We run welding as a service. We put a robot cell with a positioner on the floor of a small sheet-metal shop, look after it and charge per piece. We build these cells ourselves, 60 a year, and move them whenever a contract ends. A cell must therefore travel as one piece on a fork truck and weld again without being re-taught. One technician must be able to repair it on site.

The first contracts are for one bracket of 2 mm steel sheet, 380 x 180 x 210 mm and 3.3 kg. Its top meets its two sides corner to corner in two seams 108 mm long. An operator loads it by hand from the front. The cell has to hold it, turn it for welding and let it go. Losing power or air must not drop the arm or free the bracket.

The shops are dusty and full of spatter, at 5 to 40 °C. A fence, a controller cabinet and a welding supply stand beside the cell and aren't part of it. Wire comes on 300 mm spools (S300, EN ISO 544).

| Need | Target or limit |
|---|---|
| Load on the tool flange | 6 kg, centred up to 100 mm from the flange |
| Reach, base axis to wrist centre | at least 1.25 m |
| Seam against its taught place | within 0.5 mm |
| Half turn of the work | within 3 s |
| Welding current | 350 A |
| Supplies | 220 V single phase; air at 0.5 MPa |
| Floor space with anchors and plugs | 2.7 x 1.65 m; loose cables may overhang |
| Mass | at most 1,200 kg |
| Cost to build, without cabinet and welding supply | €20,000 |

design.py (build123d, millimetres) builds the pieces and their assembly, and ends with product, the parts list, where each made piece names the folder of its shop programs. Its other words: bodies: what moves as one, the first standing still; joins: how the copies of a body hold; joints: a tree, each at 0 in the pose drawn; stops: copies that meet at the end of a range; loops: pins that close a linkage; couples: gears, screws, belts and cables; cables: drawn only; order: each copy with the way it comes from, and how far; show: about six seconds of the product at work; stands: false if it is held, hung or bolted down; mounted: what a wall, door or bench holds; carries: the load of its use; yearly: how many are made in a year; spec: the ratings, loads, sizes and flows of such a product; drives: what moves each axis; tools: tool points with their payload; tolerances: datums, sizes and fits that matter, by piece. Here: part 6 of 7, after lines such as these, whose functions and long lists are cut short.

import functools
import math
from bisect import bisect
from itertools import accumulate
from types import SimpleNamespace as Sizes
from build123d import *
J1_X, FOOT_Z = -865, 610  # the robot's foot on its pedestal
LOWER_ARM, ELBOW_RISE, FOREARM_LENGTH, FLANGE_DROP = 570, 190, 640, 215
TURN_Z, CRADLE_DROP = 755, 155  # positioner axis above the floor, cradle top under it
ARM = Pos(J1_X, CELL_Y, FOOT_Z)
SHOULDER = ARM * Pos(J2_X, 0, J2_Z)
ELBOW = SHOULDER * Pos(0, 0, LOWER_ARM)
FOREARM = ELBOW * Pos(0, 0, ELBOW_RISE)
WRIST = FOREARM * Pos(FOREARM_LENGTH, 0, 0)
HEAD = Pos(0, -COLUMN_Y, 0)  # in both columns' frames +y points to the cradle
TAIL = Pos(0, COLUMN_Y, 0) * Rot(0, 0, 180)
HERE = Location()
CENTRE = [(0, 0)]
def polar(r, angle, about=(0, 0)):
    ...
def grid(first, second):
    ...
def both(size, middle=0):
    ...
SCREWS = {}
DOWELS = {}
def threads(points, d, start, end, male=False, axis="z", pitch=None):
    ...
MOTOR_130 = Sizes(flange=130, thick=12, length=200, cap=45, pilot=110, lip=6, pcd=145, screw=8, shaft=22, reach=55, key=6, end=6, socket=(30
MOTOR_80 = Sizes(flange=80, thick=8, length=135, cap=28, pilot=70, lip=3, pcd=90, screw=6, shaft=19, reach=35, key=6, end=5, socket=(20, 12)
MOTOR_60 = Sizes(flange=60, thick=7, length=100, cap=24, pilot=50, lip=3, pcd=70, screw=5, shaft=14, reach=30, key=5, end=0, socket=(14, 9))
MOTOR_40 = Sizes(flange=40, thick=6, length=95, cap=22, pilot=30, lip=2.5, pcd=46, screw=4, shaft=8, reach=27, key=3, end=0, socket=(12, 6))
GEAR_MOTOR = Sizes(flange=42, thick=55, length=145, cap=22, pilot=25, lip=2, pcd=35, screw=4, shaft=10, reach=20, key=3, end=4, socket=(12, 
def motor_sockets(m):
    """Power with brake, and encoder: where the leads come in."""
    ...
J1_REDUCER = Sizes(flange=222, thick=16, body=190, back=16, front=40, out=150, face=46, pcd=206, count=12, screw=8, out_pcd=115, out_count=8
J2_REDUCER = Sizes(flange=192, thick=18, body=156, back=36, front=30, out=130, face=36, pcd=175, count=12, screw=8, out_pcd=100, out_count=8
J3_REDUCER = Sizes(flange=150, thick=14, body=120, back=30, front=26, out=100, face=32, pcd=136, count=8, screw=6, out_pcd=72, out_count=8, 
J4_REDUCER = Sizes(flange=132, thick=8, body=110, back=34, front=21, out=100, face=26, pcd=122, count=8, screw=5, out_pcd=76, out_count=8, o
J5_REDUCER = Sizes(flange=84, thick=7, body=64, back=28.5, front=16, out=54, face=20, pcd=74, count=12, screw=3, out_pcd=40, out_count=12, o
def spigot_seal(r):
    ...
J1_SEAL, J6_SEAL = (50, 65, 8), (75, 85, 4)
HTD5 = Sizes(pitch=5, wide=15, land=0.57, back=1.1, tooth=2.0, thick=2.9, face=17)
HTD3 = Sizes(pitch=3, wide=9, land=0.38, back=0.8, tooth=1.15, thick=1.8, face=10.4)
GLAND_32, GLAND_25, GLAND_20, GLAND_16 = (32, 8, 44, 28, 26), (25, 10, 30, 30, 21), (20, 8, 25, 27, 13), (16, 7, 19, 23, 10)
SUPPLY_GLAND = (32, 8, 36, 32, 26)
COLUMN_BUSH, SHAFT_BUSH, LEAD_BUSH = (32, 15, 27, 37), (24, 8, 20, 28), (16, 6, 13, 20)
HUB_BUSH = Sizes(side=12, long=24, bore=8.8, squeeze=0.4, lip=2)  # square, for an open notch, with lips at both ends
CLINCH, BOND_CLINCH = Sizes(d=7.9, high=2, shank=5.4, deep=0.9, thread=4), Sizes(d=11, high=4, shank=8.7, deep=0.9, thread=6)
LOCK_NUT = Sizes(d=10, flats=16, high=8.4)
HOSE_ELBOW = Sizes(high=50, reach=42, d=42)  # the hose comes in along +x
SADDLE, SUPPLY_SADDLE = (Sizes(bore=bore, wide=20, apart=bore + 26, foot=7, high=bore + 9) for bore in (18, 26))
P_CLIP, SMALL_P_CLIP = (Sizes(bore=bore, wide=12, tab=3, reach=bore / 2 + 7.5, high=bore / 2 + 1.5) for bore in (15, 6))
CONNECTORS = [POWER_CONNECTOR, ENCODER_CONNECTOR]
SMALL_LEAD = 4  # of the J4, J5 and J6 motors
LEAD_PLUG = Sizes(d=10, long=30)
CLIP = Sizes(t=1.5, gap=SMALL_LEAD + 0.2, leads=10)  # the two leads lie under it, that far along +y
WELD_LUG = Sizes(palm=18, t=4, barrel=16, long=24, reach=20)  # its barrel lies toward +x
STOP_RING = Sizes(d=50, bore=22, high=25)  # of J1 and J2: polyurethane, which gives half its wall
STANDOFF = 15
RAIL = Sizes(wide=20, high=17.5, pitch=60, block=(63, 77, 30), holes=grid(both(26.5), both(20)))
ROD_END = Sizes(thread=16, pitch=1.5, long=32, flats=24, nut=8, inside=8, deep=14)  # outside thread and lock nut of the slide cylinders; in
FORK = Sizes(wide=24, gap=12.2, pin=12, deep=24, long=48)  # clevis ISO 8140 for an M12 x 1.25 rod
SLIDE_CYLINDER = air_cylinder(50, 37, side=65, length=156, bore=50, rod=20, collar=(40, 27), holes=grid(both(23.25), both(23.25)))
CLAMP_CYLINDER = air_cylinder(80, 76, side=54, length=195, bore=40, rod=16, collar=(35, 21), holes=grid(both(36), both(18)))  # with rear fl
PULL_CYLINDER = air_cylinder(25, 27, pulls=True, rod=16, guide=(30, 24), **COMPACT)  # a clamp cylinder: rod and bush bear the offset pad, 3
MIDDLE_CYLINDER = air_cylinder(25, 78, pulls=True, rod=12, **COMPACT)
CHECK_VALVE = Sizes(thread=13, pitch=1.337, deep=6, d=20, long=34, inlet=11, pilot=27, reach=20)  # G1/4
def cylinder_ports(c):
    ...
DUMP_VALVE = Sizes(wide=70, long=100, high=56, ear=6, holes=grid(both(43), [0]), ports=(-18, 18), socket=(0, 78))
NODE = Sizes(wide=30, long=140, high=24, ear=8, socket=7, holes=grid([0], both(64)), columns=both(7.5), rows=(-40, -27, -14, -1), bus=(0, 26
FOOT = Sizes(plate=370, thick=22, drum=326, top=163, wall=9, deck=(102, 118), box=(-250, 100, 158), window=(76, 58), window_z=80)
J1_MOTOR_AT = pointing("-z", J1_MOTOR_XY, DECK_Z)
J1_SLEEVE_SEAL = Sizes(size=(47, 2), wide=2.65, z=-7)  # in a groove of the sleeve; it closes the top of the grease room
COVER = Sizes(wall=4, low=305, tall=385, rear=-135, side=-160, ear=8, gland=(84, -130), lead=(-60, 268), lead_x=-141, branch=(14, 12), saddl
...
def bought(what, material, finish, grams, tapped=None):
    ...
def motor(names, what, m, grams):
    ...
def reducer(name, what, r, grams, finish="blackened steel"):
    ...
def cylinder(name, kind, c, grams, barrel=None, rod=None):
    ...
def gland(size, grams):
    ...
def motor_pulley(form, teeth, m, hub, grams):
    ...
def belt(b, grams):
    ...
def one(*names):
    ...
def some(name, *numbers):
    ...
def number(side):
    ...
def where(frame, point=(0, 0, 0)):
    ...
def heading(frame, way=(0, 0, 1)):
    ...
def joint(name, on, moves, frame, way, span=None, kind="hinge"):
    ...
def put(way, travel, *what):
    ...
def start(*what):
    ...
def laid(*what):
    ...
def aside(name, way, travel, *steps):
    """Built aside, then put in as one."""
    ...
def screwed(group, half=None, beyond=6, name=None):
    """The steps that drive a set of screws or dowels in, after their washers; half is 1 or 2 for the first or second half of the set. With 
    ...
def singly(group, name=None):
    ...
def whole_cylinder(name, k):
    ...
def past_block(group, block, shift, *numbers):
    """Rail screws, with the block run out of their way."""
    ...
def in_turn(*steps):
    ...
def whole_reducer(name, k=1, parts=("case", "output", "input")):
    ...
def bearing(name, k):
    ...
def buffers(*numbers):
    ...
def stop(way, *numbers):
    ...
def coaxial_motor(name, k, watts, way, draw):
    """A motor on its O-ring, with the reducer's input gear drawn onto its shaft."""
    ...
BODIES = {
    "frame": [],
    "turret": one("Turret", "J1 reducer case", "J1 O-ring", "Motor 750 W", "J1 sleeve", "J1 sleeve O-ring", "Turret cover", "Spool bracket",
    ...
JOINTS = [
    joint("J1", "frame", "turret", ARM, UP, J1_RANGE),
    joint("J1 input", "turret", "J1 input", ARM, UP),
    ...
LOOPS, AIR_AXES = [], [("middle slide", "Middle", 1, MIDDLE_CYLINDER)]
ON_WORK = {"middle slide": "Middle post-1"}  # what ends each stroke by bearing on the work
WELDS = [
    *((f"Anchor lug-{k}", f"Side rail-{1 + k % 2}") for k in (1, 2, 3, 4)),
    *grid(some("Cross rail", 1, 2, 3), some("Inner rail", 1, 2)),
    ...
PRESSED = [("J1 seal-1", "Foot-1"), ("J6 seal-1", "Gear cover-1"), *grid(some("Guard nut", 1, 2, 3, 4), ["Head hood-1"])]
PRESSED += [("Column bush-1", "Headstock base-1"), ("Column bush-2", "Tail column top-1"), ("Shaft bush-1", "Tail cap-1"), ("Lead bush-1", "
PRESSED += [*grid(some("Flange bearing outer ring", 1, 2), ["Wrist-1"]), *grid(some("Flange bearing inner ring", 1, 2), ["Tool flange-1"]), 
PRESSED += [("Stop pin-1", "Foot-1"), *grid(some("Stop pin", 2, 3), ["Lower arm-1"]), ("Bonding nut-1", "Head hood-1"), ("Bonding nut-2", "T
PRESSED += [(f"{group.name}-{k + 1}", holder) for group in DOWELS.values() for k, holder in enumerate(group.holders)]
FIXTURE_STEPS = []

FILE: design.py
for side, hand in HANDS.items():
    k, clamp, outward = number(side), FIXTURE * CLAMP_AT[side], [0, side, 0]
    its = lambda *names: [f"{name}-{k}" for name in names]
    links, (post_pin, lever_pin, rod_pin), jaw = some("Clamp link", 2 * k - 1, 2 * k), some("Clamp pin", 3 * k - 2, 3 * k - 1, 3 * k), f"{hand.title()} jaw-1"
    eye = {name: clamp * Pos(0, *point) for name, point in PIN_YZ.items()}
    BODIES |= {
        f"{hand} slide": its("Slide block", "Slide plate", "Slide web", "Slide piston", "Pull cylinder", "Jaw strip") + [jaw] + some("Pull switch", 2 * k - 1, 2 * k),
        f"{hand} pull clamp": its("Pull piston", "Pull pad"),
        f"{hand} clamp rod": its("Clamp piston"),
        f"{hand} clamp lever": its("Clamp lever", "Press bar", "Press strip") + [rod_pin],
        f"{hand} clamp links": links + [post_pin, lever_pin],
    }
    JOINTS += [
        joint(f"{hand} slide", "cradle", f"{hand} slide", FIXTURE * SLIDE_AT[side] * SLIDE_CYLINDER_AT, outward, (0, SLIDE_CYLINDER.travel), "slide"),
        joint(f"{hand} pull clamp", f"{hand} slide", f"{hand} pull clamp", FIXTURE * PULL_AT[side], FRONT, (0, PULL_CYLINDER.travel), "slide"),
        joint(f"{hand} clamp", "cradle", f"{hand} clamp rod", eye["rod"], DOWN, (0, CLAMP_CYLINDER.travel), "slide"),
        joint(f"{hand} clamp lever", f"{hand} clamp rod", f"{hand} clamp lever", eye["rod"], FRONT),
        joint(f"{hand} clamp links", "cradle", f"{hand} clamp links", eye["post"], FRONT),
    ]
    LOOPS.append({"between": [f"{hand} clamp links", f"{hand} clamp lever"], "at": where(eye["lever"]), "axis": FRONT})
    AIR_AXES += [(f"{hand} {axis}", name, k, c) for axis, name, c in (("slide", "Slide", SLIDE_CYLINDER), ("pull clamp", "Pull", PULL_CYLINDER), ("clamp", "Clamp", CLAMP_CYLINDER))]
    ON_WORK |= {f"{hand} slide": f"Jaw strip-{k}", f"{hand} pull clamp": f"Pull pad-{k}", f"{hand} clamp": f"Press strip-{k}"}
    WELDS += [
        *grid(its("Side rail", "Inner rail"), its("Wing rail", "Stub rail") + ["Rear rail-1", f"Column pad-{3 - k}"]),
        *grid(its("Side deck"), its("Side rail", "Inner rail")),
        *grid(its("Bracket foot", "Bracket wall"), some("Gusset", 2 * k + 1, 2 * k + 2)),
        *grid(its("Slide plate", "Slide web"), [jaw]),
        its("Bracket foot", "Bracket wall"), its("Slide plate", "Slide web"), its("Anchor foot", "Anchor wall"), its("Clamp foot", "Clamp post"), its("Clamp lever", "Press bar"),
    ]
    PRESSED += [*grid(links, [post_pin, lever_pin]), (rod_pin, *its("Clamp lever"))]
    inward = [0, -side, 0]
    FIXTURE_STEPS += in_turn(
        put(UP, 30, *its("Slide rail", "Slide block")), put(UP, 60, *some(SLIDE_RAIL_SCREWS.name, 4 * k - 1, 4 * k)), past_block(SLIDE_RAIL_SCREWS, its("Slide block"), [0, 110 * side, 0], 4 * k - 3, 4 * k - 2),
        aside(f"{hand} slide", UP, 340,
              start(*its("Slide plate")), put(UP, 20, jaw), put(UP, 300, *its("Slide web")), put(inward, 20, *its("Jaw strip")), screwed(JAW_STRIP_SCREWS, k), put(outward, 40, *whole_cylinder("Slide", k)),
              aside(f"{hand} anchor", outward, 90, start(*its("Anchor foot")), put(UP, 20, *its("Anchor wall"))), screwed(SLIDE_CYLINDER_SCREWS, k)),
        screwed(SLIDE_SCREWS, k, 280), screwed(ANCHOR_SCREWS, k),
        put(outward, 30, *whole_cylinder("Pull", k)), screwed(PULL_SCREWS, k), put(FRONT, 20, *its("Pull pad")), screwed(PAD_SCREWS, k),
        aside(f"{hand} clamp", UP, 400,
              start(*its("Clamp foot")), put(UP, 20, *its("Clamp post")), put(UP, 340, *whole_cylinder("Clamp", k)), screwed(CLAMP_CYLINDER_SCREWS, k), put(outward, 12, *its("Check valve")),
              aside(f"{hand} lever", UP, 90, start(*its("Clamp lever")), put(DOWN, 20, *its("Press bar")), put(DOWN, 20, *its("Press strip")), screwed(PRESS_STRIP_SCREWS, k)),
              put(heading(clamp, REAR), 20, links[0]), put(heading(clamp, FRONT), 20, links[1]), put(FRONT, 35, post_pin, lever_pin, rod_pin)),
        screwed(CLAMP_FOOT_SCREWS, k), screwed(PIN_SCREWS, k),
    )
for group in (SCREWS | DOWELS).values():
    for k, (body, _) in enumerate(group.copies):
        BODIES[body] += [f"{group.name}-{k + 1}"] + [f"{group.name} washer-{k + 1}"] * (group in WASHERED)

WRIST_STEPS = in_turn(
    start("Wrist-1"), put(DOWN, 40, *bearing("Flange", 1)), put(DOWN, 60, "Tool flange-1"),
    put(UP, 40, "Bearing spacer-1"), put(UP, 40, *bearing("Flange", 2)), put(UP, 30, "Clamp ring-1"), screwed(CLAMP_RING_SCREWS, beyond=60),
    put(UP, 100, "J6 gear motor-1", "J6 gear motor shaft-1"), J6_MOTOR_SCREWS, put(DOWN, 30, "J6 pinion-1"), J6_PINION_SCREW,
    aside("gear cover", DOWN, 30, start("Gear cover-1"), put(UP, 10, "J6 seal-1")), GEAR_LID_SCREWS, J6_INLET, J6_OUTLET, WRIST_SCREWS,
)
# The wrist's leads are drawn in with their plugs on while hub, cup and side cover are open; the slit bushes follow
FOREARM_STEPS = in_turn(
    aside("forearm", FRONT, 30, start("Forearm-1"), J4_DOWEL), screwed(J4_OUTPUT_SCREWS, beyond=110), put(TAILWARD, 70, *whole_reducer("J5")), J5_CASE_SCREWS, put(HEADWARD, 30, "J5 pulley-1"), J5_PULLEY_SCREWS,
    aside("J5 motor", HEADWARD, 130, start("Motor 100 W-1", "Rotor 100 W-1"), put(HEADWARD, 30, "J5 motor plate-1"), J5_MOTOR_SCREWS, put(HEADWARD, 30, "J5 motor pulley-1"), J5_GRUB), J5_PLATE_SCREWS,
    put(HEADWARD, 30, "Idler seat-1"), IDLER_SEAT_SCREWS, put(HEADWARD, 30, "Idler stud-1", "Idler wheel-1"), IDLER_SCREW, put(HEADWARD, 30, *some("Lead plug", 5, 6)), laid("J5 belt-1"), laid("J5 motor belt-1"),
    aside("wrist", TAILWARD, 160, WRIST_STEPS), put(TAILWARD, 90, "J5 sleeve-1"), J5_OUTPUT_SCREWS,
    [put(UP, 50, plug) for plug in some("Lead plug", 3, 4)], put(UP, 130, "Motor cup-1"), CUP_SCREWS, put(UP, 8, "Lead bush-2"), put(TAILWARD, 16, "Hub bush-1"), put(TAILWARD, 10, "Hub cap-1"), CAP_SCREWS,
    put(HEADWARD, 10, "Lead bush-1"), put(HEADWARD, 20, *some("Lead plug", 7, 8)), COVER_DOWELS,
    aside("side cover", HEADWARD, 30, start("Side cover-1"), put(TAILWARD, 20, *some("Lead clip", 1, 2, 3, 4)), CLIP_SCREWS), SIDE_COVER_SCREWS,
)
ELBOW_STEPS = in_turn(
    start("Elbow-1"), ELBOW_PLUG, ELBOW_BLANKS,
    aside("J3 reducer", HEADWARD, 40, start(*whole_reducer("J3", 1, ("case", "output"))), laid("J3 O-ring-1")), J3_CASE_SCREWS,
    coaxial_motor("J3", 2, 750, TAILWARD, J3_DRAW_SCREW), J3_MOTOR_SCREWS,
    put(FRONT, 100, *whole_reducer("J4")), J4_CASE_SCREWS, put(REAR, 50, "J4 pulley-1"), J4_PULLEY_SCREWS,
    aside("J4 motor", REAR, 150, start("Motor 200 W-1", "Rotor 200 W-1"), put(REAR, 40, "J4 motor plate-1"), J4_MOTOR_SCREWS, put(REAR, 30, "J4 motor pulley-1"), J4_GRUB), J4_PLATE_SCREWS,
    put(REAR, 90, *some("Lead plug", 1, 2)), laid("J4 belt-1"), put(REAR, 20, "Rear plate-1"), REAR_SCREWS, put(REAR, 150, "J4 sleeve-1"), J4_SLEEVE_SCREWS,
    put(REAR, 12, "Lead gland-4"), put(HEADWARD, 14, "Hose elbow-1", "Small gland-1"),
)
ROBOT_STEPS = in_turn(
    start("Turret-1"), TURRET_PLUGS,
    aside("J1 reducer", DOWN, 60, start(*whole_reducer("J1")), laid("J1 O-ring-1"), put(UP, 10, "Centre gear-1"), J1_GEAR_SCREWS), J1_CASE_SCREWS,
    aside("foot", DOWN, 60, start("Foot-1"), J1_DOWEL, put(UP, 70, "J1 seal-1"), laid("J1 output O-ring-1"), FOOT_PLUG, stop(UP, 1),
          put(HEADWARD, 10, "Rating plate-1"), RATING_SCREWS, put(DOWN, 110, *some("Saddle", 5, 6)), screwed(LOOM_SADDLE_SCREWS, beyond=90), put(DOWN, 70, "Supply saddle-1"), screwed(SUPPLY_SADDLE_SCREWS, beyond=50)),
    J1_OUTPUT_SCREWS, aside("J1 sleeve", UP, 140, start("J1 sleeve-1"), laid("J1 sleeve O-ring-1")), J1_SLEEVE_SCREWS,
    laid("Small motor O-ring-1"), aside("J1 motor", UP, 50, start("Motor 750 W-1", "Rotor 750 W-1"), put(DOWN, 40, "J1 pinion-1"), J1_GRUB), J1_MOTOR_SCREWS,
    put(UP, 160, "Turret cover-1"), COVER_SCREWS, COVER_BLANKS, put(UP, 12, "Hose gland-1", "Lead gland-2"), put(REAR, 12, "Lead gland-3"), put(HEADWARD, 10, "Saddle-1"), TURRET_SADDLE_SCREWS,
    aside("connector plate", REAR, 50,
          start("Connector plate-1"), put(REAR, 15, *one("Connector socket", "Encoder socket", "Supply gland")), SOCKET_SCREWS, ENCODER_SOCKET_SCREWS, put(FRONT, 10, "Earth lug-1"), EARTH_SCREW,
          put(FRONT, 10, *some("Standoff", 1, 2, 3, 4)), STANDOFF_SCREWS, put(FRONT, 10, "Battery board-1"), BOARD_SCREWS), PLATE_SCREWS,
    aside("J2 reducer", HEADWARD, 45, start(*whole_reducer("Large", 1, ("case", "output"))), laid("Large O-ring-1")), J2_CASE_SCREWS,
    coaxial_motor("Large", 1, 1500, TAILWARD, J2_DRAW_SCREW), J2_MOTOR_SCREWS,
    aside("lower arm", HEADWARD, 40, start("Lower arm-1"), J2_DOWEL, J3_DOWEL, laid(*some("Output O-ring", 1, 2)), ARM_PLUGS, stop(TAILWARD, 2, 3), [put(TAILWARD, 10, *buffers(k)) for k in (1, 2)], ARM_BUFFER_SCREWS),
    J2_OUTPUT_SCREWS, put(HEADWARD, 10, *some("Saddle", 2, 3)), ARM_SADDLE_SCREWS,
    aside("elbow", TAILWARD, 20, ELBOW_STEPS), J3_OUTPUT_SCREWS, FOREARM_STEPS,
)
CRADLE_STEPS = in_turn(
    start("Cradle plate-1"), put(DOWN, 20, *some("Cradle channel", 1, 2)), put(FRONT, 50, "Nameplate-1"), NAMEPLATE_SCREWS, FIXTURE_DOWELS, put(UP, 20, "Fixture plate-1"), FIXTURE_BOLTS, NEST_DOWELS,
    screwed(SMALL_CLIP_SCREWS, name="Small clip"), SMALL_CLIP_SCREWS,
    put(UP, 40, *some("Middle rail", 1, 2), *some("Middle block", 1, 2)),
    past_block(MIDDLE_RAIL_SCREWS, some("Middle block", 1, 2), [-10, 0, 0], 1, 3), past_block(MIDDLE_RAIL_SCREWS, some("Middle block", 1, 2), [25, 0, 0], 2, 4), put(UP, 60, *whole_cylinder("Middle", 1)), MIDDLE_SCREWS,
    aside("carriage", UP, 60, start("Carriage-1"), put(FRONT, 20, "Middle post-1")), CARRIAGE_SCREWS, POST_SCREW,
    aside("nest", UP, 330, start(*some("Nest foot", 1, 2)), put(UP, 20, "Rear nest plate-1", "Front nest plate-1"), put(UP, 220, *some("Nest rail", 1, 2)), put(REAR, 20, *some("Nest fin", 1, 2)),
          put(UP, 40, *some("Contact bar", 1, 2)), CONTACT_SCREWS, put(REAR, 40, *some("Contact lug", 1, 2)), CONTACT_LUG_SCREWS), NEST_SCREWS,
    put(UP, 330, "Workpiece-1"),  # a sample; the slides and clamps are set against it
    FIXTURE_STEPS, ANCHOR_BLANKS, put(UP, 70, *some("Valve block", 1, 2)), VALVE_SCREWS, put(UP, 40, *some("Bus node", 1, 2)), NODE_SCREWS,
    screwed(CRADLE_CLIP_SCREWS, name="Cradle clip"), CRADLE_CLIP_SCREWS, put(UP, 10, *some("Bracket insulator", 1, 2)),
)
ORDER = in_turn(
    start(*some("Anchor lug", 1, 2, 3, 4)), put(UP, 100, *some("Side rail", 1, 2)), put(UP, 100, "Rear rail-1", *some("Wing rail", 1, 2)), put(UP, 100, *some("Inner rail", 1, 2)),
    put(UP, 100, *some("Cross rail", 1, 2, 3), *some("Stub rail", 1, 2)),
    put(UP, 20, *one("Left deck", "Right deck", "Middle deck", "Front deck", "Pedestal pad"), *some("Side deck", 1, 2), *some("Column pad", 1, 2)), put(UP, 20, "Cable trough-1"), PEDESTAL_DOWELS, COLUMN_DOWELS,
    aside("pedestal", UP, 30, start("Pedestal foot-1"), put(UP, 20, "Pedestal tube-1"), put(UP, 20, "Pedestal top-1")), PEDESTAL_BOLTS,
    aside("head column", UP, 30, start("Column foot-1"), put(UP, 20, "Head column-1"), put(UP, 20, "Head column top-1")),
    aside("tail column", UP, 30, start("Column foot-2"), put(UP, 20, "Tail column-1"), put(UP, 20, "Tail column top-1")), COLUMN_BOLTS,
    put(REAR, 12, *some("Column gland", 1, 2, 3, 4), "Lead gland-1"), put(UP, 20, "Column bush-2"),
    put(FRONT, 10, "Head flap-1"), HEAD_FLAP_SCREWS, put(TAILWARD, 10, "Tail flap-1"), TAIL_FLAP_SCREW,
    put(REAR, 20, "Dump valve-1"), DUMP_VALVE_SCREWS, put(HEADWARD, 170, "Battery box-1"), screwed(BATTERY_BOX_SCREWS, beyond=160), HEAD_DOWELS,
    aside("headstock", UP, 30,
          start("Headstock base-1"), put(UP, 20, "Headstock wall-1"), put(UP, 300, *some("Gusset", 1, 2)), put(UP, 20, "Column bush-1"),
          aside("positioner reducer", TAILWARD, 45, start(*whole_reducer("Large", 2, ("case", "output"))), laid("Large O-ring-2")), TURN_CASE_SCREWS,
          laid("Adapter O-ring-1"), put(HEADWARD, 90, "Motor adapter-1"), MOTOR_ADAPTER_SCREWS, TURN_PLUG, coaxial_motor("Large", 2, 1500, HEADWARD, TURN_DRAW_SCREW), TURN_MOTOR_SCREWS), HEAD_BOLTS,
    aside("head hood", HEADWARD, 300, start("Head hood-1"), put(TAILWARD, 10, *some("Guard nut", 1, 2, 3, 4)), put(FRONT, 10, "Bonding nut-1")), HEAD_HOOD_SCREWS, put(HEADWARD, 120, "Guard hoop-1"), GUARD_SCREWS,
    put(UP, 10, "Tail shim-1"), put(UP, 10, "Tail insulator-1"),
    aside("tailstock", UP, 30,
          start("Tail housing-1"),
          aside("tail shaft", HEADWARD, 130, start("Tail shaft-1"), put(TAILWARD, 110, *bearing("Tail", 1)), put(TAILWARD, 90, "Slip ring-1"), put(TAILWARD, 10, "Tail cap-1"), TAIL_CAP_SCREWS, put(TAILWARD, 12, "Shaft bush-1")),
          put(UP, 10, "Brush plate-1"), BRUSH_PLATE_SCREWS, put(UP, 45, *some("Earth brush", 1, 2)), BRUSH_SCREWS), put(UP, 25, *some("Bolt bush", 1, 2, 3, 4)), TAIL_BOLTS,
    aside("tail hood", UP, 220, start("Tail hood-1"), put(FRONT, 10, "Bonding nut-2")), TAIL_HOOD_SCREWS, singly(BOND_SCREWS, "Bonding lug"), singly(BOND_SCREWS),
    aside("tail faceplate", HEADWARD, 20, start("Faceplate-1"), put(HEADWARD, 20, *some("Jack block", 1, 2, 3, 4))),
    aside("head faceplate", TAILWARD, 20, start("Head faceplate-1"), put(TAILWARD, 20, *some("Jack block", 5, 6, 7, 8)), TURN_DOWEL, laid("Output O-ring-3"), TURN_OUTLET), FACEPLATE_SCREWS,
    put(HEADWARD, 30, *some("Shaft lug", 1, 2)), screwed(SHAFT_LUG_SCREWS, beyond=40), BRACKET_DOWELS, put(HEADWARD, 70, *some("Spacer bar", 1, 2)), put(TAILWARD, 70, *some("Spacer bar", 3, 4)),
    *(aside(f"{hand} bracket", [0, -side, 0], 30, start(f"Bracket foot-{k}"), put(UP, 20, f"Bracket wall-{k}"), put(UP, 230, *some("Gusset", 2 * k + 1, 2 * k + 2))) for side, hand in HANDS.items() for k in [number(side)]),
    screwed(JACK_SCREWS, name="Jack nut"), JACK_SCREWS, BRACKET_BOLTS,
    aside("cradle", FRONT, 420, CRADLE_STEPS), BED_DOWELS, [put(UP, 25, bush) for bush in some("Bolt bush", *range(5, 13))], BED_BOLTS,
    FOOT_DOWELS, aside("robot", UP, 50, ROBOT_STEPS), singly(FOOT_BOLTS), singly(FOOT_SIDE_BOLTS), put(REAR, 30, "Connector plug-1", "Encoder plug-1"),
    aside("spool holder", TAILWARD, 80, start("Spool bracket-1"), put(TAILWARD, 20, *one("Spool cover", "Conduit fitting", "Spool spindle", "Spool hub", "Spool nut")), SPOOL_SCREW), SPOOL_FOOT_SCREWS,
    put(REAR, 20, "Feeder bracket-1"), SHELF_SCREWS, put(DOWN, 10, "Saddle-4"), ELBOW_SADDLE_SCREWS, put(UP, 10, "Feeder insulator-1"),
    aside("feeder", UP, 30, start(*one("Wire feeder", "Feeder motor", "Gas valve")), FEEDER_MOTOR_SCREWS), put(DOWN, 16, *some("Feeder bush", 1, 2, 3, 4)), FEEDER_SCREWS,
    TOOL_DOWEL, put(DOWN, 20, "Torch adapter-1"), ADAPTER_SCREWS, TORCH_DOWEL, TORCH_DIAMOND_PIN, put(DOWN, 20, "Torch insulator-1"),
    put(DOWN, 20, *one("Collision sensor", "Neck nut", "Torch neck", "Torch nozzle")), [put(DOWN, 35, bush) for bush in some("Torch bush", 1, 2, 3)], singly(SENSOR_SCREWS),
)

TORCH_UNIT = "air-cooled MIG robot torch 350 A with collision sensor"
FEEDER_UNIT = "four-roll wire feeder 24 V 80 W with gas valve"
SPOOL_UNIT = "wire spool holder with brake and cover, for 300 mm spools"
RAIL_UNIT = "profile rail size 20 with flanged block"
PAINTED_OVER = [J2_OUTPUT_SCREWS, J3_OUTPUT_SCREWS, J3_CASE_SCREWS, COVER_SCREWS, REAR_SCREWS, TURRET_PLUGS, ELBOW_PLUG, ELBOW_BLANKS]
PLATED = [NAMEPLATE_SCREWS, COVER_BLANKS, ANCHOR_BLANKS, BOND_SCREWS, JACK_SCREWS]
O_RINGS = {"J1": spigot_seal(J1_REDUCER), "Large": spigot_seal(J2_REDUCER), "J3": spigot_seal(J3_REDUCER), "Small motor": MOTOR_80.seal, "Large motor": MOTOR_130.seal, "Adapter": ADAPTER_SEAL, "J1 output": J1_REDUCER.seal, "J1 sleeve": J1_SLEEVE_SEAL.size, "Output": J2_REDUCER.seal}
SLIDE_THREAD = threads(CENTRE, ROD_END.thread, SLIDE_CYLINDER.out + ROD_END.nut, SLIDE_CYLINDER.out + ROD_END.long, True, pitch=ROD_END.pitch)
CLAMP_PORT = threads([cylinder_ports(CLAMP_CYLINDER)[1][::2]], CHECK_VALVE.thread, CLAMP_CYLINDER.side / 2, CLAMP_CYLINDER.side / 2 - CHECK_VALVE.deep - 2, axis="y", pitch=CHECK_VALVE.pitch)
PIECES = {
    **made(STEEL, GREY, "Anchor lug", *BASE_TUBES, "Cable trough"),
    **made(STEEL, DECK_GREY, *DECK_PLATES),
    **made(STEEL, PAD_GREY, "Pedestal pad", "Column pad"),
    **made(STEEL, GREY, "Pedestal foot", "Column foot"),
    **made(STEEL, BLACK, "Pedestal tube", "Pedestal top", "Head column", "Tail column", "Head column top", "Tail column top", "Head flap", "Tail flap", "Headstock base", "Headstock wall", "Gusset"),
    **made(STEEL, BLACK, "Faceplate", "Head faceplate", "Spacer bar", "Jack block", "Bracket foot", "Bracket wall", "Nameplate", "Fixture plate", "Slide plate", "Slide web", "Tail jaw", "Head jaw", "Anchor foot", "Anchor wall", "Carriage", "Middle post"),
    **made(STEEL, BLACK, "Clamp foot", "Clamp post", "Clamp lever", "Press bar", "Clamp link", "Nest foot", "Rear nest plate", "Front nest plate", "Nest rail", "Nest fin", "Feeder bracket"),
    **made(STEEL, YELLOW, "Cradle plate", "Cradle channel"),
    **made(STEEL, ORANGE, "Head hood", "Tail hood", "Guard hoop", "Connector plate"),
    **made("structural steel S355", "#e9e2cf paint", "Spool bracket"),
    **made(STEEL, "zinc steel", "Pull pad", "J4 motor plate", "J5 motor plate", "Idler seat", "Tail shim"),
    **made("steel C45", "blackened steel", "Tail cap", "Clamp ring", "J1 sleeve"),
    **made("steel C45", "zinc steel", "Tail shaft"),
    **made("steel C45", "steel", "Bearing spacer"),
    **made("brass CW617N", "brass", "Slip ring", "Jaw strip", "Press strip"),
    **made("copper", "copper", "Contact bar"),
    **made("phenolic laminate", "#3b2a22 plastic", "Feeder insulator", "Torch insulator", "Brush plate", "Tail insulator", "Bracket insulator"),
    **made(IRON, ORANGE, "Foot"),
    **made(IRON, BLACK, "Tail housing"),
    **made(DUCTILE, ORANGE, "Turret", "Lower arm"),
    **made(CASTING, ORANGE, "Turret cover", "Elbow", "Forearm", "Side cover", "Wrist"),
    **made(ALUMINIUM, ORANGE, "Rear plate", "Hub cap", "Gear cover", "Motor cup"),
    **made(ALUMINIUM, "aluminium", "Motor adapter", "Torch adapter", "Rating plate", "J5 sleeve"),
    **made(ALLOY, "steel", "Centre gear", "J1 pinion", "J6 pinion", "Tool flange"),
    **made(ALLOY, "blackened steel", "Stop pin"),
    **made("acetal (POM)", "white plastic", "J4 sleeve"),
    **made("FR4", "green plastic", "Battery board"),
    "Workpiece": {**bought("sheet steel bracket that the cell welds", "steel", "#35363a paint", 3300), "prop": True},
    **motor(("Motor 1500 W", "Rotor 1500 W"), "AC servo motor 130 mm, 220 V 1500 W, 4.8 N m, with 24 V brake and absolute encoder", MOTOR_130, 9200),
    **motor(("Motor 750 W", "Rotor 750 W"), "AC servo motor 80 mm, 220 V 750 W, 2.4 N m, with 24 V brake and absolute encoder", MOTOR_80, 3300),
    **motor(("Motor 200 W", "Rotor 200 W"), "AC servo motor 60 mm, 220 V 200 W, 0.64 N m, with 24 V brake and absolute encoder", MOTOR_60, 1300),
    **motor(("Motor 100 W", "Rotor 100 W"), "AC servo motor 40 mm, 220 V 100 W, 0.32 N m, with 24 V brake and absolute encoder", MOTOR_40, 620),

    **motor(("J6 gear motor", "J6 gear motor shaft"), "AC servo motor 220 V 100 W with 24 V brake, absolute encoder and planetary gearbox 30:1 of 3 arcmin", GEAR_MOTOR, 1000),
    **reducer("J1", "hollow cycloidal reducer size 50C, 32.8:1, 490 N m", J1_REDUCER, 14600),
    **reducer("Large", "cycloidal reducer size 60E, 164:1, 600 N m", J2_REDUCER, 9800, ORANGE),
    **reducer("J3", "cycloidal reducer size 25E, 149:1, 245 N m", J3_REDUCER, 4700, ORANGE),
    **reducer("J4", "large-bore strain wave reducer size 32, 50:1, with crossed roller bearing", J4_REDUCER, 2600),
    **reducer("J5", "high-torque hollow strain wave reducer size 17, 120:1, 31 N m, with crossed roller bearing", J5_REDUCER, 900),
    **{f"{name} O-ring": {"bought": "ORING {}x{}".format(*size)} for name, size in O_RINGS.items()},
    **{name: bought("shaft seal {} x {} x {}".format(*size), "rubber NBR", "black rubber", 12) for name, size in (("J1 seal", J1_SEAL), ("J6 seal", J6_SEAL))},
    **{f"Flange bearing {ring} ring": bought("sealed thin-section angular contact ball bearing 71812 AC, 60 x 78 x 10", "steel", "steel", 50) for ring in ("outer", "inner")},
    **{f"Tail bearing {ring} ring": bought("self-aligning ball bearing 2210-2RS, 50 x 90 x 23", "steel", "steel", 285) for ring in ("outer", "inner")},
    "J4 pulley": bought("timing pulley HTD 5M, 56 teeth, for a hollow reducer", "aluminium", "aluminium", 190),
    "J5 pulley": bought("timing pulley HTD 3M, 44 teeth, with two flanges, for a hollow reducer", "aluminium", "aluminium", 25),
    "J4 motor pulley": motor_pulley(HTD5, J4_BELT.second, MOTOR_60, J4_PULLEY_HUB, 115),
    "J5 motor pulley": motor_pulley(HTD3, J5_MOTOR_BELT.second, MOTOR_40, J5_PULLEY_HUB, 40),
    **{name: bought("toothed idler HTD 3M, 40 teeth, on two ball bearings", "aluminium", "aluminium", 35) for name in ("Idler stud", "Idler wheel")},
    "J4 belt": belt(J4_BELT, 32),
    "J5 belt": belt(J5_BELT, 15),
    "J5 motor belt": belt(J5_MOTOR_BELT, 9),
    "Hose gland": {**gland(GLAND_32, 40), "bought": "straight fitting M32 x 1.5 for 36 mm hose"},
    "Hose elbow": {**gland(GLAND_32, 70), "bought": "swivel elbow fitting M32 x 1.5 for 36 mm hose"},
    "Lead gland": gland(GLAND_25, 22),
    "Supply gland": gland(SUPPLY_GLAND, 34),
    "Column gland": gland(GLAND_20, 14),
    "Small gland": gland(GLAND_16, 9),
    **{f"{name} bush": bought(f"slit rubber cable bush for a {size[0]} mm hole", "rubber", "black rubber", grams) for name, size, grams in (("Column", COLUMN_BUSH, 5), ("Shaft", SHAFT_BUSH, 2), ("Lead", LEAD_BUSH, 1))},
    "Hub bush": bought(f"slit rubber cable grommet for a {HUB_BUSH.side} mm square notch", "rubber", "black rubber", 2),
    **{f"{name} bush": bought(f"insulating shoulder bush for M{b.screw}", "phenolic laminate", "#3b2a22 plastic", grams) for name, b, grams in (("Feeder", FEEDER_BUSH, 2), ("Torch", TORCH_BUSH, 1), ("Bolt", BOLT_BUSH, 3))},
    "Guard nut": {"bought": f"CLINCH M{CLINCH.thread}"},
    "Bonding nut": {"bought": f"CLINCH M{BOND_CLINCH.thread}"},
    "Jack nut": {"bought": f"ISO4032 M{LOCK_NUT.d}", "finish": "zinc steel"},
    "Bonding lug": bought("earth cable lug 16 mm2, M6, with toothed lock washer", "copper", "nickel", 8),
    "Saddle": bought(f"saddle clamp for {SADDLE.bore} mm cable", "PA6", "black plastic", 16),
    "Supply saddle": bought(f"saddle clamp for {SUPPLY_SADDLE.bore} mm cable", "PA6", "black plastic", 24),
    **{f"{name} clip": bought(f"rubber-lined P-clip for {c.bore} mm cable", "steel", "black rubber", grams) for name, c, grams in (("Cradle", P_CLIP, 9), ("Small", SMALL_P_CLIP, 5))},
    "Bus node": bought("fieldbus node IP67, 24 V, eight inputs and a valve port of eight 0.5 A outputs", "PA6", "#2d2e31 plastic", 170),
    "Connector socket": bought("heavy connector 10B, 42 poles, 250 V 10 A", "aluminium", "#9a9da0 paint", 150),
    "Connector plug": bought("heavy connector 10B, 42 poles, 250 V 10 A", "aluminium", "#9a9da0 paint", 210),
    "Encoder socket": bought("heavy connector 16A, 25 poles, 250 V 10 A", "aluminium", "#9a9da0 paint", 110),
    "Encoder plug": bought("heavy connector 16A, 25 poles, 250 V 10 A", "aluminium", "#9a9da0 paint", 150),
    "Lead plug": bought("keyed in-line plug and coupling, 6 poles, 250 V 3 A", "PA6", "black plastic", 4),
    "Lead clip": bought("flat clip for two 4 mm leads", "PA6", "black plastic", 1),
    "Contact lug": bought("tubular cable lug 50 mm2, M8", "copper", "nickel", 40),
    "Shaft lug": bought("angled tubular cable lug 50 mm2, M8", "copper", "nickel", 45),
    "Buffer sleeve": bought("ring buffer 36 x 24 on a steel sleeve", "steel", "zinc steel", 55),
    "Stop buffer": bought("ring buffer 36 x 24 on a steel sleeve", "rubber", "black rubber", 14),
    "Stop ring": bought(f"polyurethane spring {STOP_RING.d} x {STOP_RING.bore} x {STOP_RING.high}, 92 Shore A", "TPU", "black rubber", 48),
    "Earth lug": bought("earth ring lug M4 with toothed lock washer", "copper", "nickel", 2),
    "Standoff": bought(f"hexagon standoff M3 x {STANDOFF}", "brass", "brass", 2, threads(CENTRE, 3, 0, STANDOFF)),
    "Spool spindle": bought(SPOOL_UNIT, "steel", "zinc steel", 400, threads(CENTRE, SPOOL_SCREW.d, 0, 30)),
    "Spool hub": bought(SPOOL_UNIT, "PA6", "#3a3b3e plastic", 220, threads(CENTRE, SPOOL_HUB.d, SPOOL_NUT_Z + SPOOL_HUB.nut, SPOOL_NUT_Z - 6, True, pitch=SPOOL_HUB.pitch)),
    "Spool nut": bought(SPOOL_UNIT, "PA6", "#3a3b3e plastic", 30, threads(CENTRE, SPOOL_HUB.d, 0, SPOOL_HUB.nut, pitch=SPOOL_HUB.pitch)),
    "Conduit fitting": bought(SPOOL_UNIT, "PA6", "#3a3b3e plastic", 14),
    "Spool cover": bought(SPOOL_UNIT, "PC", "clear", 710),
    "Wire feeder": bought(FEEDER_UNIT, "aluminium", "#55575a paint", 1700, threads(FEEDER.holes, FEEDER_SCREWS.d, FEEDER.low, FEEDER.low + 13) + threads(FEEDER_MOTOR_HOLES, FEEDER_MOTOR_SCREWS.d, FEEDER.y[1], FEEDER.y[1] - 12, axis="y")),
    "Feeder motor": bought(FEEDER_UNIT, "steel", "#1b1c1e paint", 1900),
    "Gas valve": bought(FEEDER_UNIT, "brass", "#1b1c1e paint", 120),
    "Collision sensor": bought(TORCH_UNIT, "aluminium", "aluminium", 1100),
    "Neck nut": bought(TORCH_UNIT, "brass", "brass", 80),
    "Torch neck": bought(TORCH_UNIT, "copper", "black rubber", 260),
    "Torch nozzle": bought(TORCH_UNIT, "copper", "nickel", 90),
    "Earth brush": bought("metal-graphite earth brush 32 x 20, 200 A, in its sprung holder", "brass", "brass", 330),
    "Battery box": bought("encoder battery box with fuse and 3.6 V lithium cell ER14505", "ABS", "black plastic", 35),
    "Slide rail": bought(f"{RAIL_UNIT}, {SLIDE.rail_size[1]} long", "steel", "steel", 490),
    "Slide block": bought(f"{RAIL_UNIT}, {SLIDE.rail_size[1]} long", "steel", "steel", 400, threads(RAIL.holes, 6, RAIL.block[2], RAIL.block[2] - 10)),
    "Middle rail": bought(f"{RAIL_UNIT}, {MIDDLE.rail_size[1]} long", "steel", "steel", 270),
    "Middle block": bought(f"{RAIL_UNIT}, {MIDDLE.rail_size[1]} long", "steel", "#a5352c paint", 400, threads(RAIL.holes, 6, RAIL.block[2], RAIL.block[2] - 10)),
    **cylinder("Slide", "ISO 15552", SLIDE_CYLINDER, 1400, threads(SLIDE_CYLINDER.holes, 8, -SLIDE_CYLINDER.length, 16 - SLIDE_CYLINDER.length), SLIDE_THREAD),
    **cylinder("Clamp", "ISO 15552, rear flange and clevis", CLAMP_CYLINDER, 1300, CLAMP_PORT),
    **cylinder("Pull", "clamp type for offset arms, 16 mm non-rotating rod in a long guide bush", PULL_CYLINDER, 480),
    **cylinder("Middle", "free mount, extra long non-rotating rod", MIDDLE_CYLINDER, 380),
    "Clamp pin": bought(f"ground dowel pin {FORK.pin} m6 x {CLAMP_PIN.long}, tapped M{CLAMP_PIN.screw} through", "steel", "steel", 17, threads(CENTRE, CLAMP_PIN.screw, 0, CLAMP_PIN.long)),
    "Valve block": bought("manifold with four 5/2 double-solenoid valves 24 V 2 W", "aluminium", "#c9cacc paint", 620),  # one on the tail side is spare
    "Dump valve": bought("two-channel monitored safety exhaust valve 24 V 4 W, with soft start and pressure switch", "aluminium", "#2d2e31 paint", 1100),
    "Check valve": bought("pilot-operated check valve G1/4 with throttle and release button", "brass", "nickel", 60, threads(CENTRE, CHECK_VALVE.thread, 0, -CHECK_VALVE.deep, True, pitch=CHECK_VALVE.pitch)),
    **{group.name: {"bought": f"ISO2338 {group.d}x{group.length}"} for group in DOWELS.values() if not group.diamond and group not in (TORCH_DOWEL, BED_DOWELS, COVER_DOWELS)},
    **{group.name: bought(f"hardened diamond locating pin {group.d} x {group.length}", "steel", "steel", grams) for group, grams in (*grid((J1_DOWEL, J2_DOWEL, J3_DOWEL, TURN_DOWEL), [6]), (J4_DOWEL, 2.5))},
    "Torch diamond pin": bought(f"insulating zirconia diamond locating pin {TORCH_DIAMOND_PIN.d} x {TORCH_DIAMOND_PIN.length}", "ceramic", "white plastic", 1),
    **{group.name: bought(f"insulating zirconia dowel pin {group.d} x {group.length}", "ceramic", "white plastic", grams) for group, grams in ((TORCH_DOWEL, 1), (BED_DOWELS, 13))},
    "Cover dowel sleeve": bought("stepped dowel sleeve 8 x 8 for M4, one end e7", "steel", "steel", 2),
    **{group.name: {"bought": f"{group.kind} M{group.d}x{group.length}", "finish": ORANGE if group in PAINTED_OVER else "zinc steel" if group in PLATED else "blackened steel"} for group in SCREWS.values()},
    **{f"{group.name} washer": {"bought": f"{group.washer} M{group.d}", "material": "steel", "finish": "zinc steel"} for group in WASHERED},
}


# ---------------------------------------------------------------- cables and hoses
def cable(d, finish, *stretches):
    """Each stretch is a body, its frame and its points; a point is (x, y, z), or (x, y, z, way) where its direction matters."""
    points = [(body, Vector(where(frame, p[:3])), Vector(heading(frame, p[3])) if len(p) > 3 else None) for body, frame, *own in stretches for p in own]
    through = []
    for k, (body, at, way) in enumerate(points):
        if way is None:
            come, go = at - points[k - 1][1], points[k + 1][1] - at
            way = come / come.length**2 + go / go.length**2
        through.append([body, list(at), [round(v, 4) for v in way.normalized()]])
    return {"d": d, "finish": finish, "through": through}


def into_socket(body, frame, m, k, *approach):
    """The last stretch of a motor's power (0) or encoder (1) lead."""
    x, y, z = motor_sockets(m)[k]
    return (body, frame, *approach, (x, y, z, HEADWARD))


LEAD, EARTH, HOSE, TUBE_8 = "#2e2f31 rubber", "green and yellow plastic", "#3a3230 plastic", "#2f7fd6 plastic"
WELD_LEAD, EARTH_LEAD, HALF_LEAD = SADDLE.bore, 16, 14  # 95, 70 and 50 mm2
HOSE_D, GAS_HOSE, CONTROL_CABLE = 36, 6, 7

THROUGH_J1 = {"weld": (-4, 10), "arm": (11, -2), "turret": (-6, -10), "control": (12.5, 9.3), "gas": (8.2, 15)}
WELD_Y = ARM_SADDLE_Y - SADDLE.high / 2
ON_FLOOR = [((-520, -130), (-560, -400), (-500, -800)), ((-560, -90), (-610, -390), (-540, -800)), ((-620, 10), (-690, -370), (-590, -800)), ((-630, 24), (-704, -370), (-604, -800)), ((-636, 30), (-712, -370), (-612, -800))]  # from the robot's foot


def to_floor(k, d, *then):
    z = d / 2 - FOOT_Z
    far, middle, near = ON_FLOOR[k][::-1]
    return ("frame", ARM, (*far, z, TAILWARD), (*middle, z, TAILWARD), (*near, z + 6, (0.6, 0.8, 0.1)), (near[0] + 170, near[1] + 80, z + 170, (0.3, 0.05, 1)), *then)


def up_j1(name):
    return ("turret", ARM, (*THROUGH_J1[name], 130, UP), (*THROUGH_J1[name], 206, UP))


SOCKET_BACK = FOOT.box[0] + 6
FROM_SPOOL = ("turret", ARM * CONDUIT_AT, (0, 0, CONDUIT.long, UP))
HOSE_WAY = [("turret", ARM, (*COVER.gland, COVER.low + GLAND_32[3], UP)), ("lower arm", SHOULDER, (-26, -156, 10), (-2, -140, 110), (0, -135, 200, UP), (0, -135, 360, UP), (-2, -140, 425), (-2, -156, 520)),
            ("elbow", ELBOW * HOSE_ELBOW_AT, (-HOSE_ELBOW.reach, 0, HOSE_ELBOW.high, FRONT))]
# Two sleeved looms go up through J1: one to the J1 and J2 motors, one through the hose to the elbow's and the wrist's.
IN_SADDLE = [[(x, y, FOOT.deck[0] - SADDLE.high / 2, FRONT) for x in both(12, LOOM_SADDLE_X)] for y in LOOM_SADDLE_Y]
TURRET_LOOM = [("frame", ARM, *IN_SADDLE[0], (-42, -10, 66, FRONT), (*THROUGH_J1["turret"], 100, UP)), up_j1("turret"), ("turret", ARM, (*THROUGH_J1["turret"], 232, UP))]
ARM_LOOM = [("frame", ARM, *IN_SADDLE[1], (-24, -30, 58, (1, 0.7, 0)), (*THROUGH_J1["arm"], 100, UP)), up_j1("arm"),
            ("turret", ARM, (*THROUGH_J1["arm"], 230, UP), (13, -44, 264, (0.1, -1, 0)), (44, -118, 252, (0.87, -0.5, 0)), (*COVER.gland, 290, UP)), *HOSE_WAY, ("elbow", ELBOW * HOSE_ELBOW_AT, (0, 0, 10, DOWN))]


def along(loom, u, v):
    """The way of a lead that lies at the place (u, v) in a loom."""
    stretches, side = [], Vector(TAILWARD)
    for body, at, way in cable(0, LEAD, *loom)["through"]:
        side = (side - Vector(way) * side.dot(Vector(way))).normalized()
        stretches.append((body, HERE, (*(Vector(at) + side * u + Vector(way).cross(side) * v), way)))
    return stretches


def in_loom(loom, k, u, v):
    """A lead from the power (0) or encoder (1) socket."""
    return [("frame", ARM, (SOCKET_BACK, 1.2 * u - CONNECTORS[k].x, FOOT.window_z + 2 * v, FRONT)), *along(loom, u, v)]


def through_foot(y, z):
    """From the supply gland through its saddle, at that place beside their middle."""
    return [(x, SUPPLY_WAY[0] + y, SUPPLY_WAY[1] + z, FRONT) for x in (-290, -240, *both(12, SUPPLY_SADDLE_X))]


def to_elbow(name, k, d, side, angle):
    """Into the foot and through J1 beside the welding lead, and on through the hose, at that angle round the loom."""
    x, y = THROUGH_J1[name]
    return [to_floor(k, d, (-385 - 4 * side, 70, -60, UP), *through_foot(8.3, 3.8 * side), (-46, 34, SUPPLY_WAY[1] + 3.8 * side, (1, -0.35, 0)), (x, y, 92, UP)),
            ("turret", ARM, (x, y, 130, UP), (x, y, 170, UP)), *along(ARM_LOOM[2:], *polar(9, angle))]


CABLES = [
    *(cable(d, LEAD, to_floor(k, d), ("frame", ARM * SOCKETS_AT[k], (0, 160, 48, HEADWARD), (0, 52, 45, HEADWARD))) for k, d in enumerate((18, 14))),  # power with brakes, and encoders
    cable(3, LEAD, ("frame", ARM, (-231, 30, 100, FRONT), (-212, 20, 102, HEADWARD), (SOCKET_BACK, 8, 102, REAR))),  # battery board to the encoder socket
    cable(3, EARTH, ("frame", ARM, (SOCKET_BACK, -52, 56, FRONT), (-230, -56, 42, (0, -0.3, -1))), ("frame", ARM * EARTH_AT, (13, 0, EARTH_LUG_T, (-0.6, 0, -0.8)))),  # protective earth
    cable(HOSE_D, HOSE, *HOSE_WAY),
    cable(WELD_LEAD, LEAD, to_floor(2, WELD_LEAD, (-385, 56, -60, UP), *through_foot(-3.7, 0), (-58, 26, SUPPLY_WAY[1], (1, -0.3, 0)), (*THROUGH_J1["weld"], 96, UP)), up_j1("weld"),
          ("turret", ARM, (-50, -32, COVER.lead[1] + 2, (-0.77, -0.64, 0)), (-128, *COVER.lead, REAR), (-172, *COVER.lead, REAR), (-236, -128, 246, (0, -1, -0.3)), (-160, -204, 216, (1, -0.1, -0.2)), (-40, -206, 206)),
          ("turret", ARM * TURRET_SADDLE_AT, (0, -12, SADDLE.high / 2, TAILWARD), (0, 12, SADDLE.high / 2, TAILWARD)),
          ("lower arm", SHOULDER, (-14, -258, -70), (26, -266, 24), *((0, WELD_Y, z, UP) for z in (*both(12, ARM_SADDLE_Z[0]), *both(12, ARM_SADDLE_Z[1]))), (-30, -228, 496)),
          ("elbow", ELBOW, (-84, -212, 40)), ("elbow", ELBOW * ELBOW_SADDLE_AT, (0, 40, SADDLE.high / 2, HEADWARD), (0, -12, SADDLE.high / 2, HEADWARD)),
          ("elbow", ELBOW, (FEEDER.saddle[0], 26, SHELF.z - SHELF.t - SADDLE.high / 2, TAILWARD), (-134, 94, 172, (-0.3, 0, 1)), (-152, FEEDER.y[1], 234, HEADWARD))),
    cable(5, LEAD, ("elbow", ELBOW, (FEEDER.motor[0], 14, FEEDER.top, UP), (FEEDER.motor[0], 47, FEEDER.top + 24, TAILWARD), (FEEDER.motor[0], 80, FEEDER.top, DOWN))),  # feeder to its motor
    cable(3, LEAD, ("elbow", ELBOW, (FEEDER.x[1], 14, 150, FRONT), (FEEDER.x[1] + 11, 26, 150, TAILWARD), (GAS_VALVE.x[1], 39, 150, REAR))),  # feeder to the gas valve
    cable(5, LEAD, ("flange", WRIST, (30, -4, SENSOR.top - SENSOR.head, DOWN), (31, 2, -330, DOWN), (21.5, -21.5, -372, (-0.7, -0.7, -0.3)), (-4, -30, -366, (-1, 0.1, 0.6)), (-24, -18, -342, (-0.5, 0.65, 1)), (-32, 0, -308, UP))),  # torch cable to the collision sensor's switch
    cable(HOSE_D, "#3c3d40 plastic", ("elbow", FOREARM, (FEEDER.x[1] + 30, 0, 0, FRONT), (140, 0, 0, FRONT)), ("forearm", FOREARM, (240, 2, 4), (400, 10, 52), (520, 12, 76, FRONT)), ("wrist", WRIST, (2, 4, -50, DOWN), (0, 0, -160, DOWN)), ("flange", WRIST, (0, 0, SENSOR.top - 20, DOWN))),  # torch cable
    cable(11, LEAD, FROM_SPOOL, ("turret", ARM, (-290, 302, 676), (-401, 303, 779), (-547, 304, 831), (-694, 262, 767), (-790, 160, 585), (-827, 82, 523), (-802, 34, 582)),
          ("elbow", ARM, (-660, 8, 783), (-472, 0, 992), (-248, 0, 1146)), ("elbow", FOREARM, (FEEDER.x[0] - 16, 0, 0, FRONT))),  # wire conduit, and its two bend guards
    cable(22, LEAD, FROM_SPOOL, ("turret", ARM, (-290, 302, 676, (-0.75, 0, 0.66)), (-401, 303, 779, (-0.83, 0, 0.56)))),
    cable(22, LEAD, ("elbow", ARM, (-248, 0, 1146, (0.91, 0, 0.42))), ("elbow", FOREARM, (FEEDER.x[0] - 16, 0, 0, FRONT))),
]
FROM_HOSE = SIDE_GLANDS[0][0]


def from_hose(k, place, dx, dz):
    return [*in_loom(ARM_LOOM, k, *place), ("elbow", ELBOW, (FROM_HOSE[0] + dx, -68, FROM_HOSE[1] + dz, TAILWARD))]


def to_rear(dx, dz):
    """Under the J4 belt and out by the rear gland."""
    return ("elbow", ELBOW, (48 + dx / 2, 10, 114 + dz), (33, 48 + dx, 101 + dz / 2), (2, REAR_GLAND[0] + dx, REAR_GLAND[1] + dz, REAR), (-30, REAR_GLAND[0] + dx, REAR_GLAND[1] + dz, REAR))


def through_plug(body, at):
    return (body, at, (0, 0, 0, UP), (0, 0, LEAD_PLUG.long, UP))


CABLES += [
    cable(GAS_HOSE, LEAD, *to_elbow("gas", 3, GAS_HOSE, 1, 0), ("elbow", ELBOW, (FROM_HOSE[0] + 6, -68, FROM_HOSE[1] - 7, TAILWARD)), to_rear(2, 0),
          ("elbow", ELBOW, (-62, 92, 122), (sum(GAS_VALVE.x) / 2, GAS_VALVE.out, sum(GAS_VALVE.z) / 2, HEADWARD))),
    cable(CONTROL_CABLE, LEAD, *to_elbow("control", 4, CONTROL_CABLE, -1, -44), ("elbow", ELBOW, (FROM_HOSE[0] + 8, -72, FROM_HOSE[1] + 3, TAILWARD), (62, -46, 148, UP), (62, -46, 222, UP)), ("elbow", ELBOW * SMALL_GLAND_AT, (0, 0, -10, UP), (0, 0, 23, UP)),
          ("elbow", ELBOW, (26, -143, 256, (-1, -0.3, -0.1)), (-16, -156, 212), (-8, -144, 158), (-44, -96, 140), (FEEDER.socket[0], FEEDER.y[0] - 12, FEEDER.socket[1], TAILWARD))),
]
for k, (d, side) in enumerate(((7, -1), (5, 1))):  # each motor's power lead with its brake and earth cores, and its encoder lead
    CABLES += [
        cable(d, LEAD, *in_loom(TURRET_LOOM, k, *((-4.5, -2.5), (-3, 4.5))[k]), ("turret", ARM, *([(-18, -4, 266), (-34, 6, 296), (-56, 3, 316, (-1, 0, 0.2))], [(-18, 4, 272), (-30, 16, 308), (-54, 5, 350)])[k]), into_socket("turret", ARM * J1_MOTOR_AT, MOTOR_80, k)),
        cable(d + 2 - 2 * k, LEAD, *in_loom(TURRET_LOOM, k, *((4, -1.5), (2.5, 5.5))[k]), ("turret", ARM, *((COVER.branch[0] - 4.5 * side, COVER.branch[1], z, UP) for z in (296, 335)), (20, 70 + 30 * k, 410)), into_socket("turret", ARM * J2_MOTOR_AT, MOTOR_130, k)),
        cable(d, LEAD, *from_hose(k, ((0, 0), (6, 0))[k], 4 * side, -4), to_rear(4 * side, -4), ("elbow", ELBOW, (-66 - 8 * k, 92 + 14 * k, 70)), into_socket("elbow", ELBOW * J3_MOTOR_AT, MOTOR_80, k)),
        cable(SMALL_LEAD, LEAD, *from_hose(k, polar(5.6, 55 + 50 * k), 8, 3 * side), through_plug("elbow", ELBOW * J4_PLUGS_AT[k]), ("elbow", ELBOW, (76, 40, 120 + 3 * side)), ("elbow", ELBOW * J4_MOTOR_AT, (-9 - k, 37, -48, DOWN), (-7, 34, motor_sockets(MOTOR_60)[k][2], DOWN))),
    ]
    for wrist, angle in enumerate((150 - 12 * k, 174 + 12 * k)):
        y, z = polar(22, angle - 30)
        lane = 4 * k + 2 * wrist - 3
        shared = [*from_hose(k, polar(5.6, 230 + 25 * lane), 2.2 * lane, 4), to_rear(2.2 * lane, 4), ("elbow", ELBOW, (-50, 62 + lane, 130), (-30, 46 + lane, 186), (-20, 8, 222 + lane, HEADWARD)), ("elbow", FOREARM, (-2, y, z, FRONT), (140, y, z, FRONT)),
                  ("forearm", FOREARM, (238, -28 - k, 20 + lane, (1, -0.2, 0)), (BEAM.lead[0] + 3 * side, -80, BEAM.lead[1] + 6 * wrist - 3, HEADWARD), (BEAM.lead[0] + 3 * side, -91, BEAM.lead[1] + 6 * wrist - 3, HEADWARD))]
        if wrist:
            hub = ("wrist", WRIST, (0, -50, 2.2 * side, TAILWARD), (-16, HUB.lead_y, 2.2 * side, REAR), (-54, HUB.lead_y, 2.2 * side, REAR), (J6_MOTOR_XY[0] + 2.2 * side, -25, CUP.top + 2, DOWN))
            outlet = [(-25, 0, -75, UP)] if k == 0 else [(-25, 9, -78, UP), (-25, 9, -64, UP), (-24, 4, -52, (0, -0.5, 1))]
            end = ("wrist", WRIST * CUP_AT, (-20.3, -20.3, -98 - 8 * k, (-1, 1, 0)), *outlet)
            y = CLIP_Y - CLIP.gap / 2
            clipped = [(x + reach, y, z - CLIP.leads + 2.2 * side, FRONT) for x, z in CLIP_POINTS for reach in both(6)]
            CABLES.append(cable(SMALL_LEAD, LEAD, *shared, through_plug("forearm", FOREARM * BEAM_PLUGS_AT[1][k]), ("forearm", FOREARM, *clipped, (622, y, 2.2 * side, FRONT), (FOREARM_LENGTH, -112, 2.2 * side, TAILWARD)), hub, through_plug("wrist", WRIST * J6_PLUGS_AT[k]), end))
        else:
            loop = ("forearm", FOREARM, (270 + 3 * side, -106, 8 + 3 * side, (0.35, 0, -1)))
            pocket = ("forearm", FOREARM, (341 + 3 * side, -101, -26, DOWN), (339 + 2 * side, -100, -52, (-0.15, 0, -1)), (331 + side, -82, -72 - 2 * side, TAILWARD))
            CABLES.append(cable(SMALL_LEAD, LEAD, *shared, loop, through_plug("forearm", FOREARM * BEAM_PLUGS_AT[0][k]), pocket, into_socket("forearm", FOREARM * J5_MOTOR_AT, MOTOR_40, k)))
    if k == 0:  # the earth core within each of the six power leads
        CABLES += [{**lead, "d": 1.5, "finish": EARTH} for lead in CABLES[-6:]]
CABLES.append(cable(10, LEAD, ("wrist", WRIST, (-54, HUB.lead_y, 0, REAR), (J6_MOTOR_XY[0], -25, CUP.top + 3, DOWN))))  # glass fibre sleeve that keeps spatter off the J6 leads

IN_GLAND = (COLUMN.deep / 2 - 12, COLUMN.deep / 2 + 32)
# positioner motor, with its earth core: into the hood, down the column and along the trough
for k, d in enumerate((11, 8)):
    x, y, z = where(TURN_MOTOR_AT, motor_sockets(MOTOR_130)[k])
    lane, way, low = 12 * k - 5, HEAD_GLANDS[k][0], DECK + DECK_T + TROUGH.t + d / 2
    CABLES.append(cable(d, LEAD, ("frame", HEAD, (x, y, z, DOWN), *([(lane, -96, 644, (0, 1, -0.2))] if k else []), (lane, CABLE_HOLE[1] - 3, HEAD_FLOOR, (0, 0.3, -1)), (lane, CABLE_HOLE[1], 560, DOWN), (-40, way - 20, 240), *((-a, way, GLAND_Z, REAR) for a in IN_GLAND),
                                  (-330, way, low + 1, REAR), (BASE.rear, way, low + 1, REAR), (BASE.rear - 160, 30 + way, d / 2, (-0.8, 0.6, 0)), (BASE.rear - 200, 200 + way, d / 2, TAILWARD))))
    if k == 0:
        CABLES.append({**CABLES[-1], "d": 1.5, "finish": EARTH})
CABLES.append(cable(3, LEAD, ("frame", HEAD * BATTERY_BOX_AT, (0, 20, BATTERY_BOX.high, UP)), ("frame", HEAD, (4, CABLE_HOLE[1] + 8, 570, UP), (4, CABLE_HOLE[1] + 6, HEAD_FLOOR + 4, UP), (10, -96, 652, (0, -1, 0.2)), (x + 8, y, z, UP))))  # battery box to the encoder's plug


def through_clip(at, c, way, off=0):
    """Both ends of a clip's loop on the fixture, for a cable that runs that way; off: beside the loop's middle, away from the screw."""
    middle = (at * Pos(c.reach + off, 0, c.high)).position
    return [(*(middle + Vector(way) * along), way) for along in both(c.wide / 2)]


# return leads from the contact bars to the tail shaft
RETURN_WAYS = [
    [(-106, 198, 188, (0.15, 1, -0.7)), *through_clip(POST_CLIPS_AT[0], P_CLIP, TAILWARD), (-106, 362, 168, (-0.15, 1, -0.1))],
    [*through_clip(NEST_CLIPS_AT[0], P_CLIP, DOWN), *(p for at in (*NEST_CLIPS_AT[1:], POST_CLIPS_AT[1]) for p in through_clip(at, P_CLIP, TAILWARD)), (-106, 362, 96, (-0.15, 1, 0.2))],
]
for k, way in enumerate(RETURN_WAYS):
    CABLES.append(cable(HALF_LEAD, LEAD, ("cradle", BOTH_CONTACTS[k] * CONTACT_LUG_AT, (WELD_LUG.reach + WELD_LUG.long, 0, WELD_LUG.barrel / 2 + 1, FRONT)), ("cradle", FIXTURE, *way, (-108, 480, 146 - 26 * k, TAILWARD)),
                        ("cradle", TAIL * SHAFT_LUGS_AT[1 - k], (WELD_LUG.reach, 0, 100, DOWN), (WELD_LUG.reach, 0, WELD_LUG.long, DOWN))))
# earth lead from the brushes; its spare length lies coiled on the deck
COIL = [(*polar(165 - 5 * (k % 7), 100 + 60 * k, (-240, 545)), 124 + 1.4 * k) for k in range(25)]
BRUSH_TOP = TURN_Z + TAIL_HOUSING.pad + BRUSH_PLATE_T + BRUSH.high + 9
CABLES.append(cable(EARTH_LEAD, LEAD, ("frame", TAIL, (5, TAIL_HOUSING.brushes[0], BRUSH_TOP, FRONT), (68, -24, 830), (74, -54, 778), (28, -58, 722), (5, CABLE_HOLE[1], 664, DOWN), (5, CABLE_HOLE[1], 600, DOWN), (40, 24, 240), *((a, TAIL_GLANDS[2][0], GLAND_Z, FRONT) for a in IN_GLAND)),
                    ("frame", HERE, (-240, 772, 148), *COIL, (-330, 690, 158, (-1, -0.4, 0)))))
CABLES.append(cable(HALF_LEAD, LEAD, ("frame", TAIL, (0, TAIL_HOUSING.brushes[0] + 5, BRUSH_TOP, TAILWARD), (0, TAIL_HOUSING.brushes[1] - 5, BRUSH_TOP, TAILWARD))))


def over_deck(d, x):
    return ("frame", HERE, (BASE.rear - 130, 890 - x, d / 2, FRONT), (BASE.rear, 874 - x, 112, FRONT), (-380, 866 - x, 112, FRONT))


def dump_port(k, way):
    """The dump valve's outlet (0) or inlet (1)."""
    return ("frame", TAIL * DUMP_VALVE_AT, (DUMP_VALVE.ports[k], -DUMP_VALVE.long / 4, DUMP_VALVE.high + 12, way))


# shop air and the safety relay's cable, to the dump valve
CABLES += [cable(8, LEAD, over_deck(8, -4.5), dump_port(1, DOWN)), cable(6, LEAD, over_deck(6, -13), ("frame", TAIL * DUMP_VALVE_AT, (*DUMP_VALVE.socket, DUMP_VALVE.high + 6, DOWN)))]


def on_node(side, point, way):
    return ("cradle", FIXTURE * NODES_AT[side], (*point, NODE.high + NODE.socket, way))


# Air from the dump valve, and the bus cable with its two 24 V pairs, go through the tail shaft: to the tail valve block and to the tail node
VALVE_Y = VALVES_AT[1].position.Y
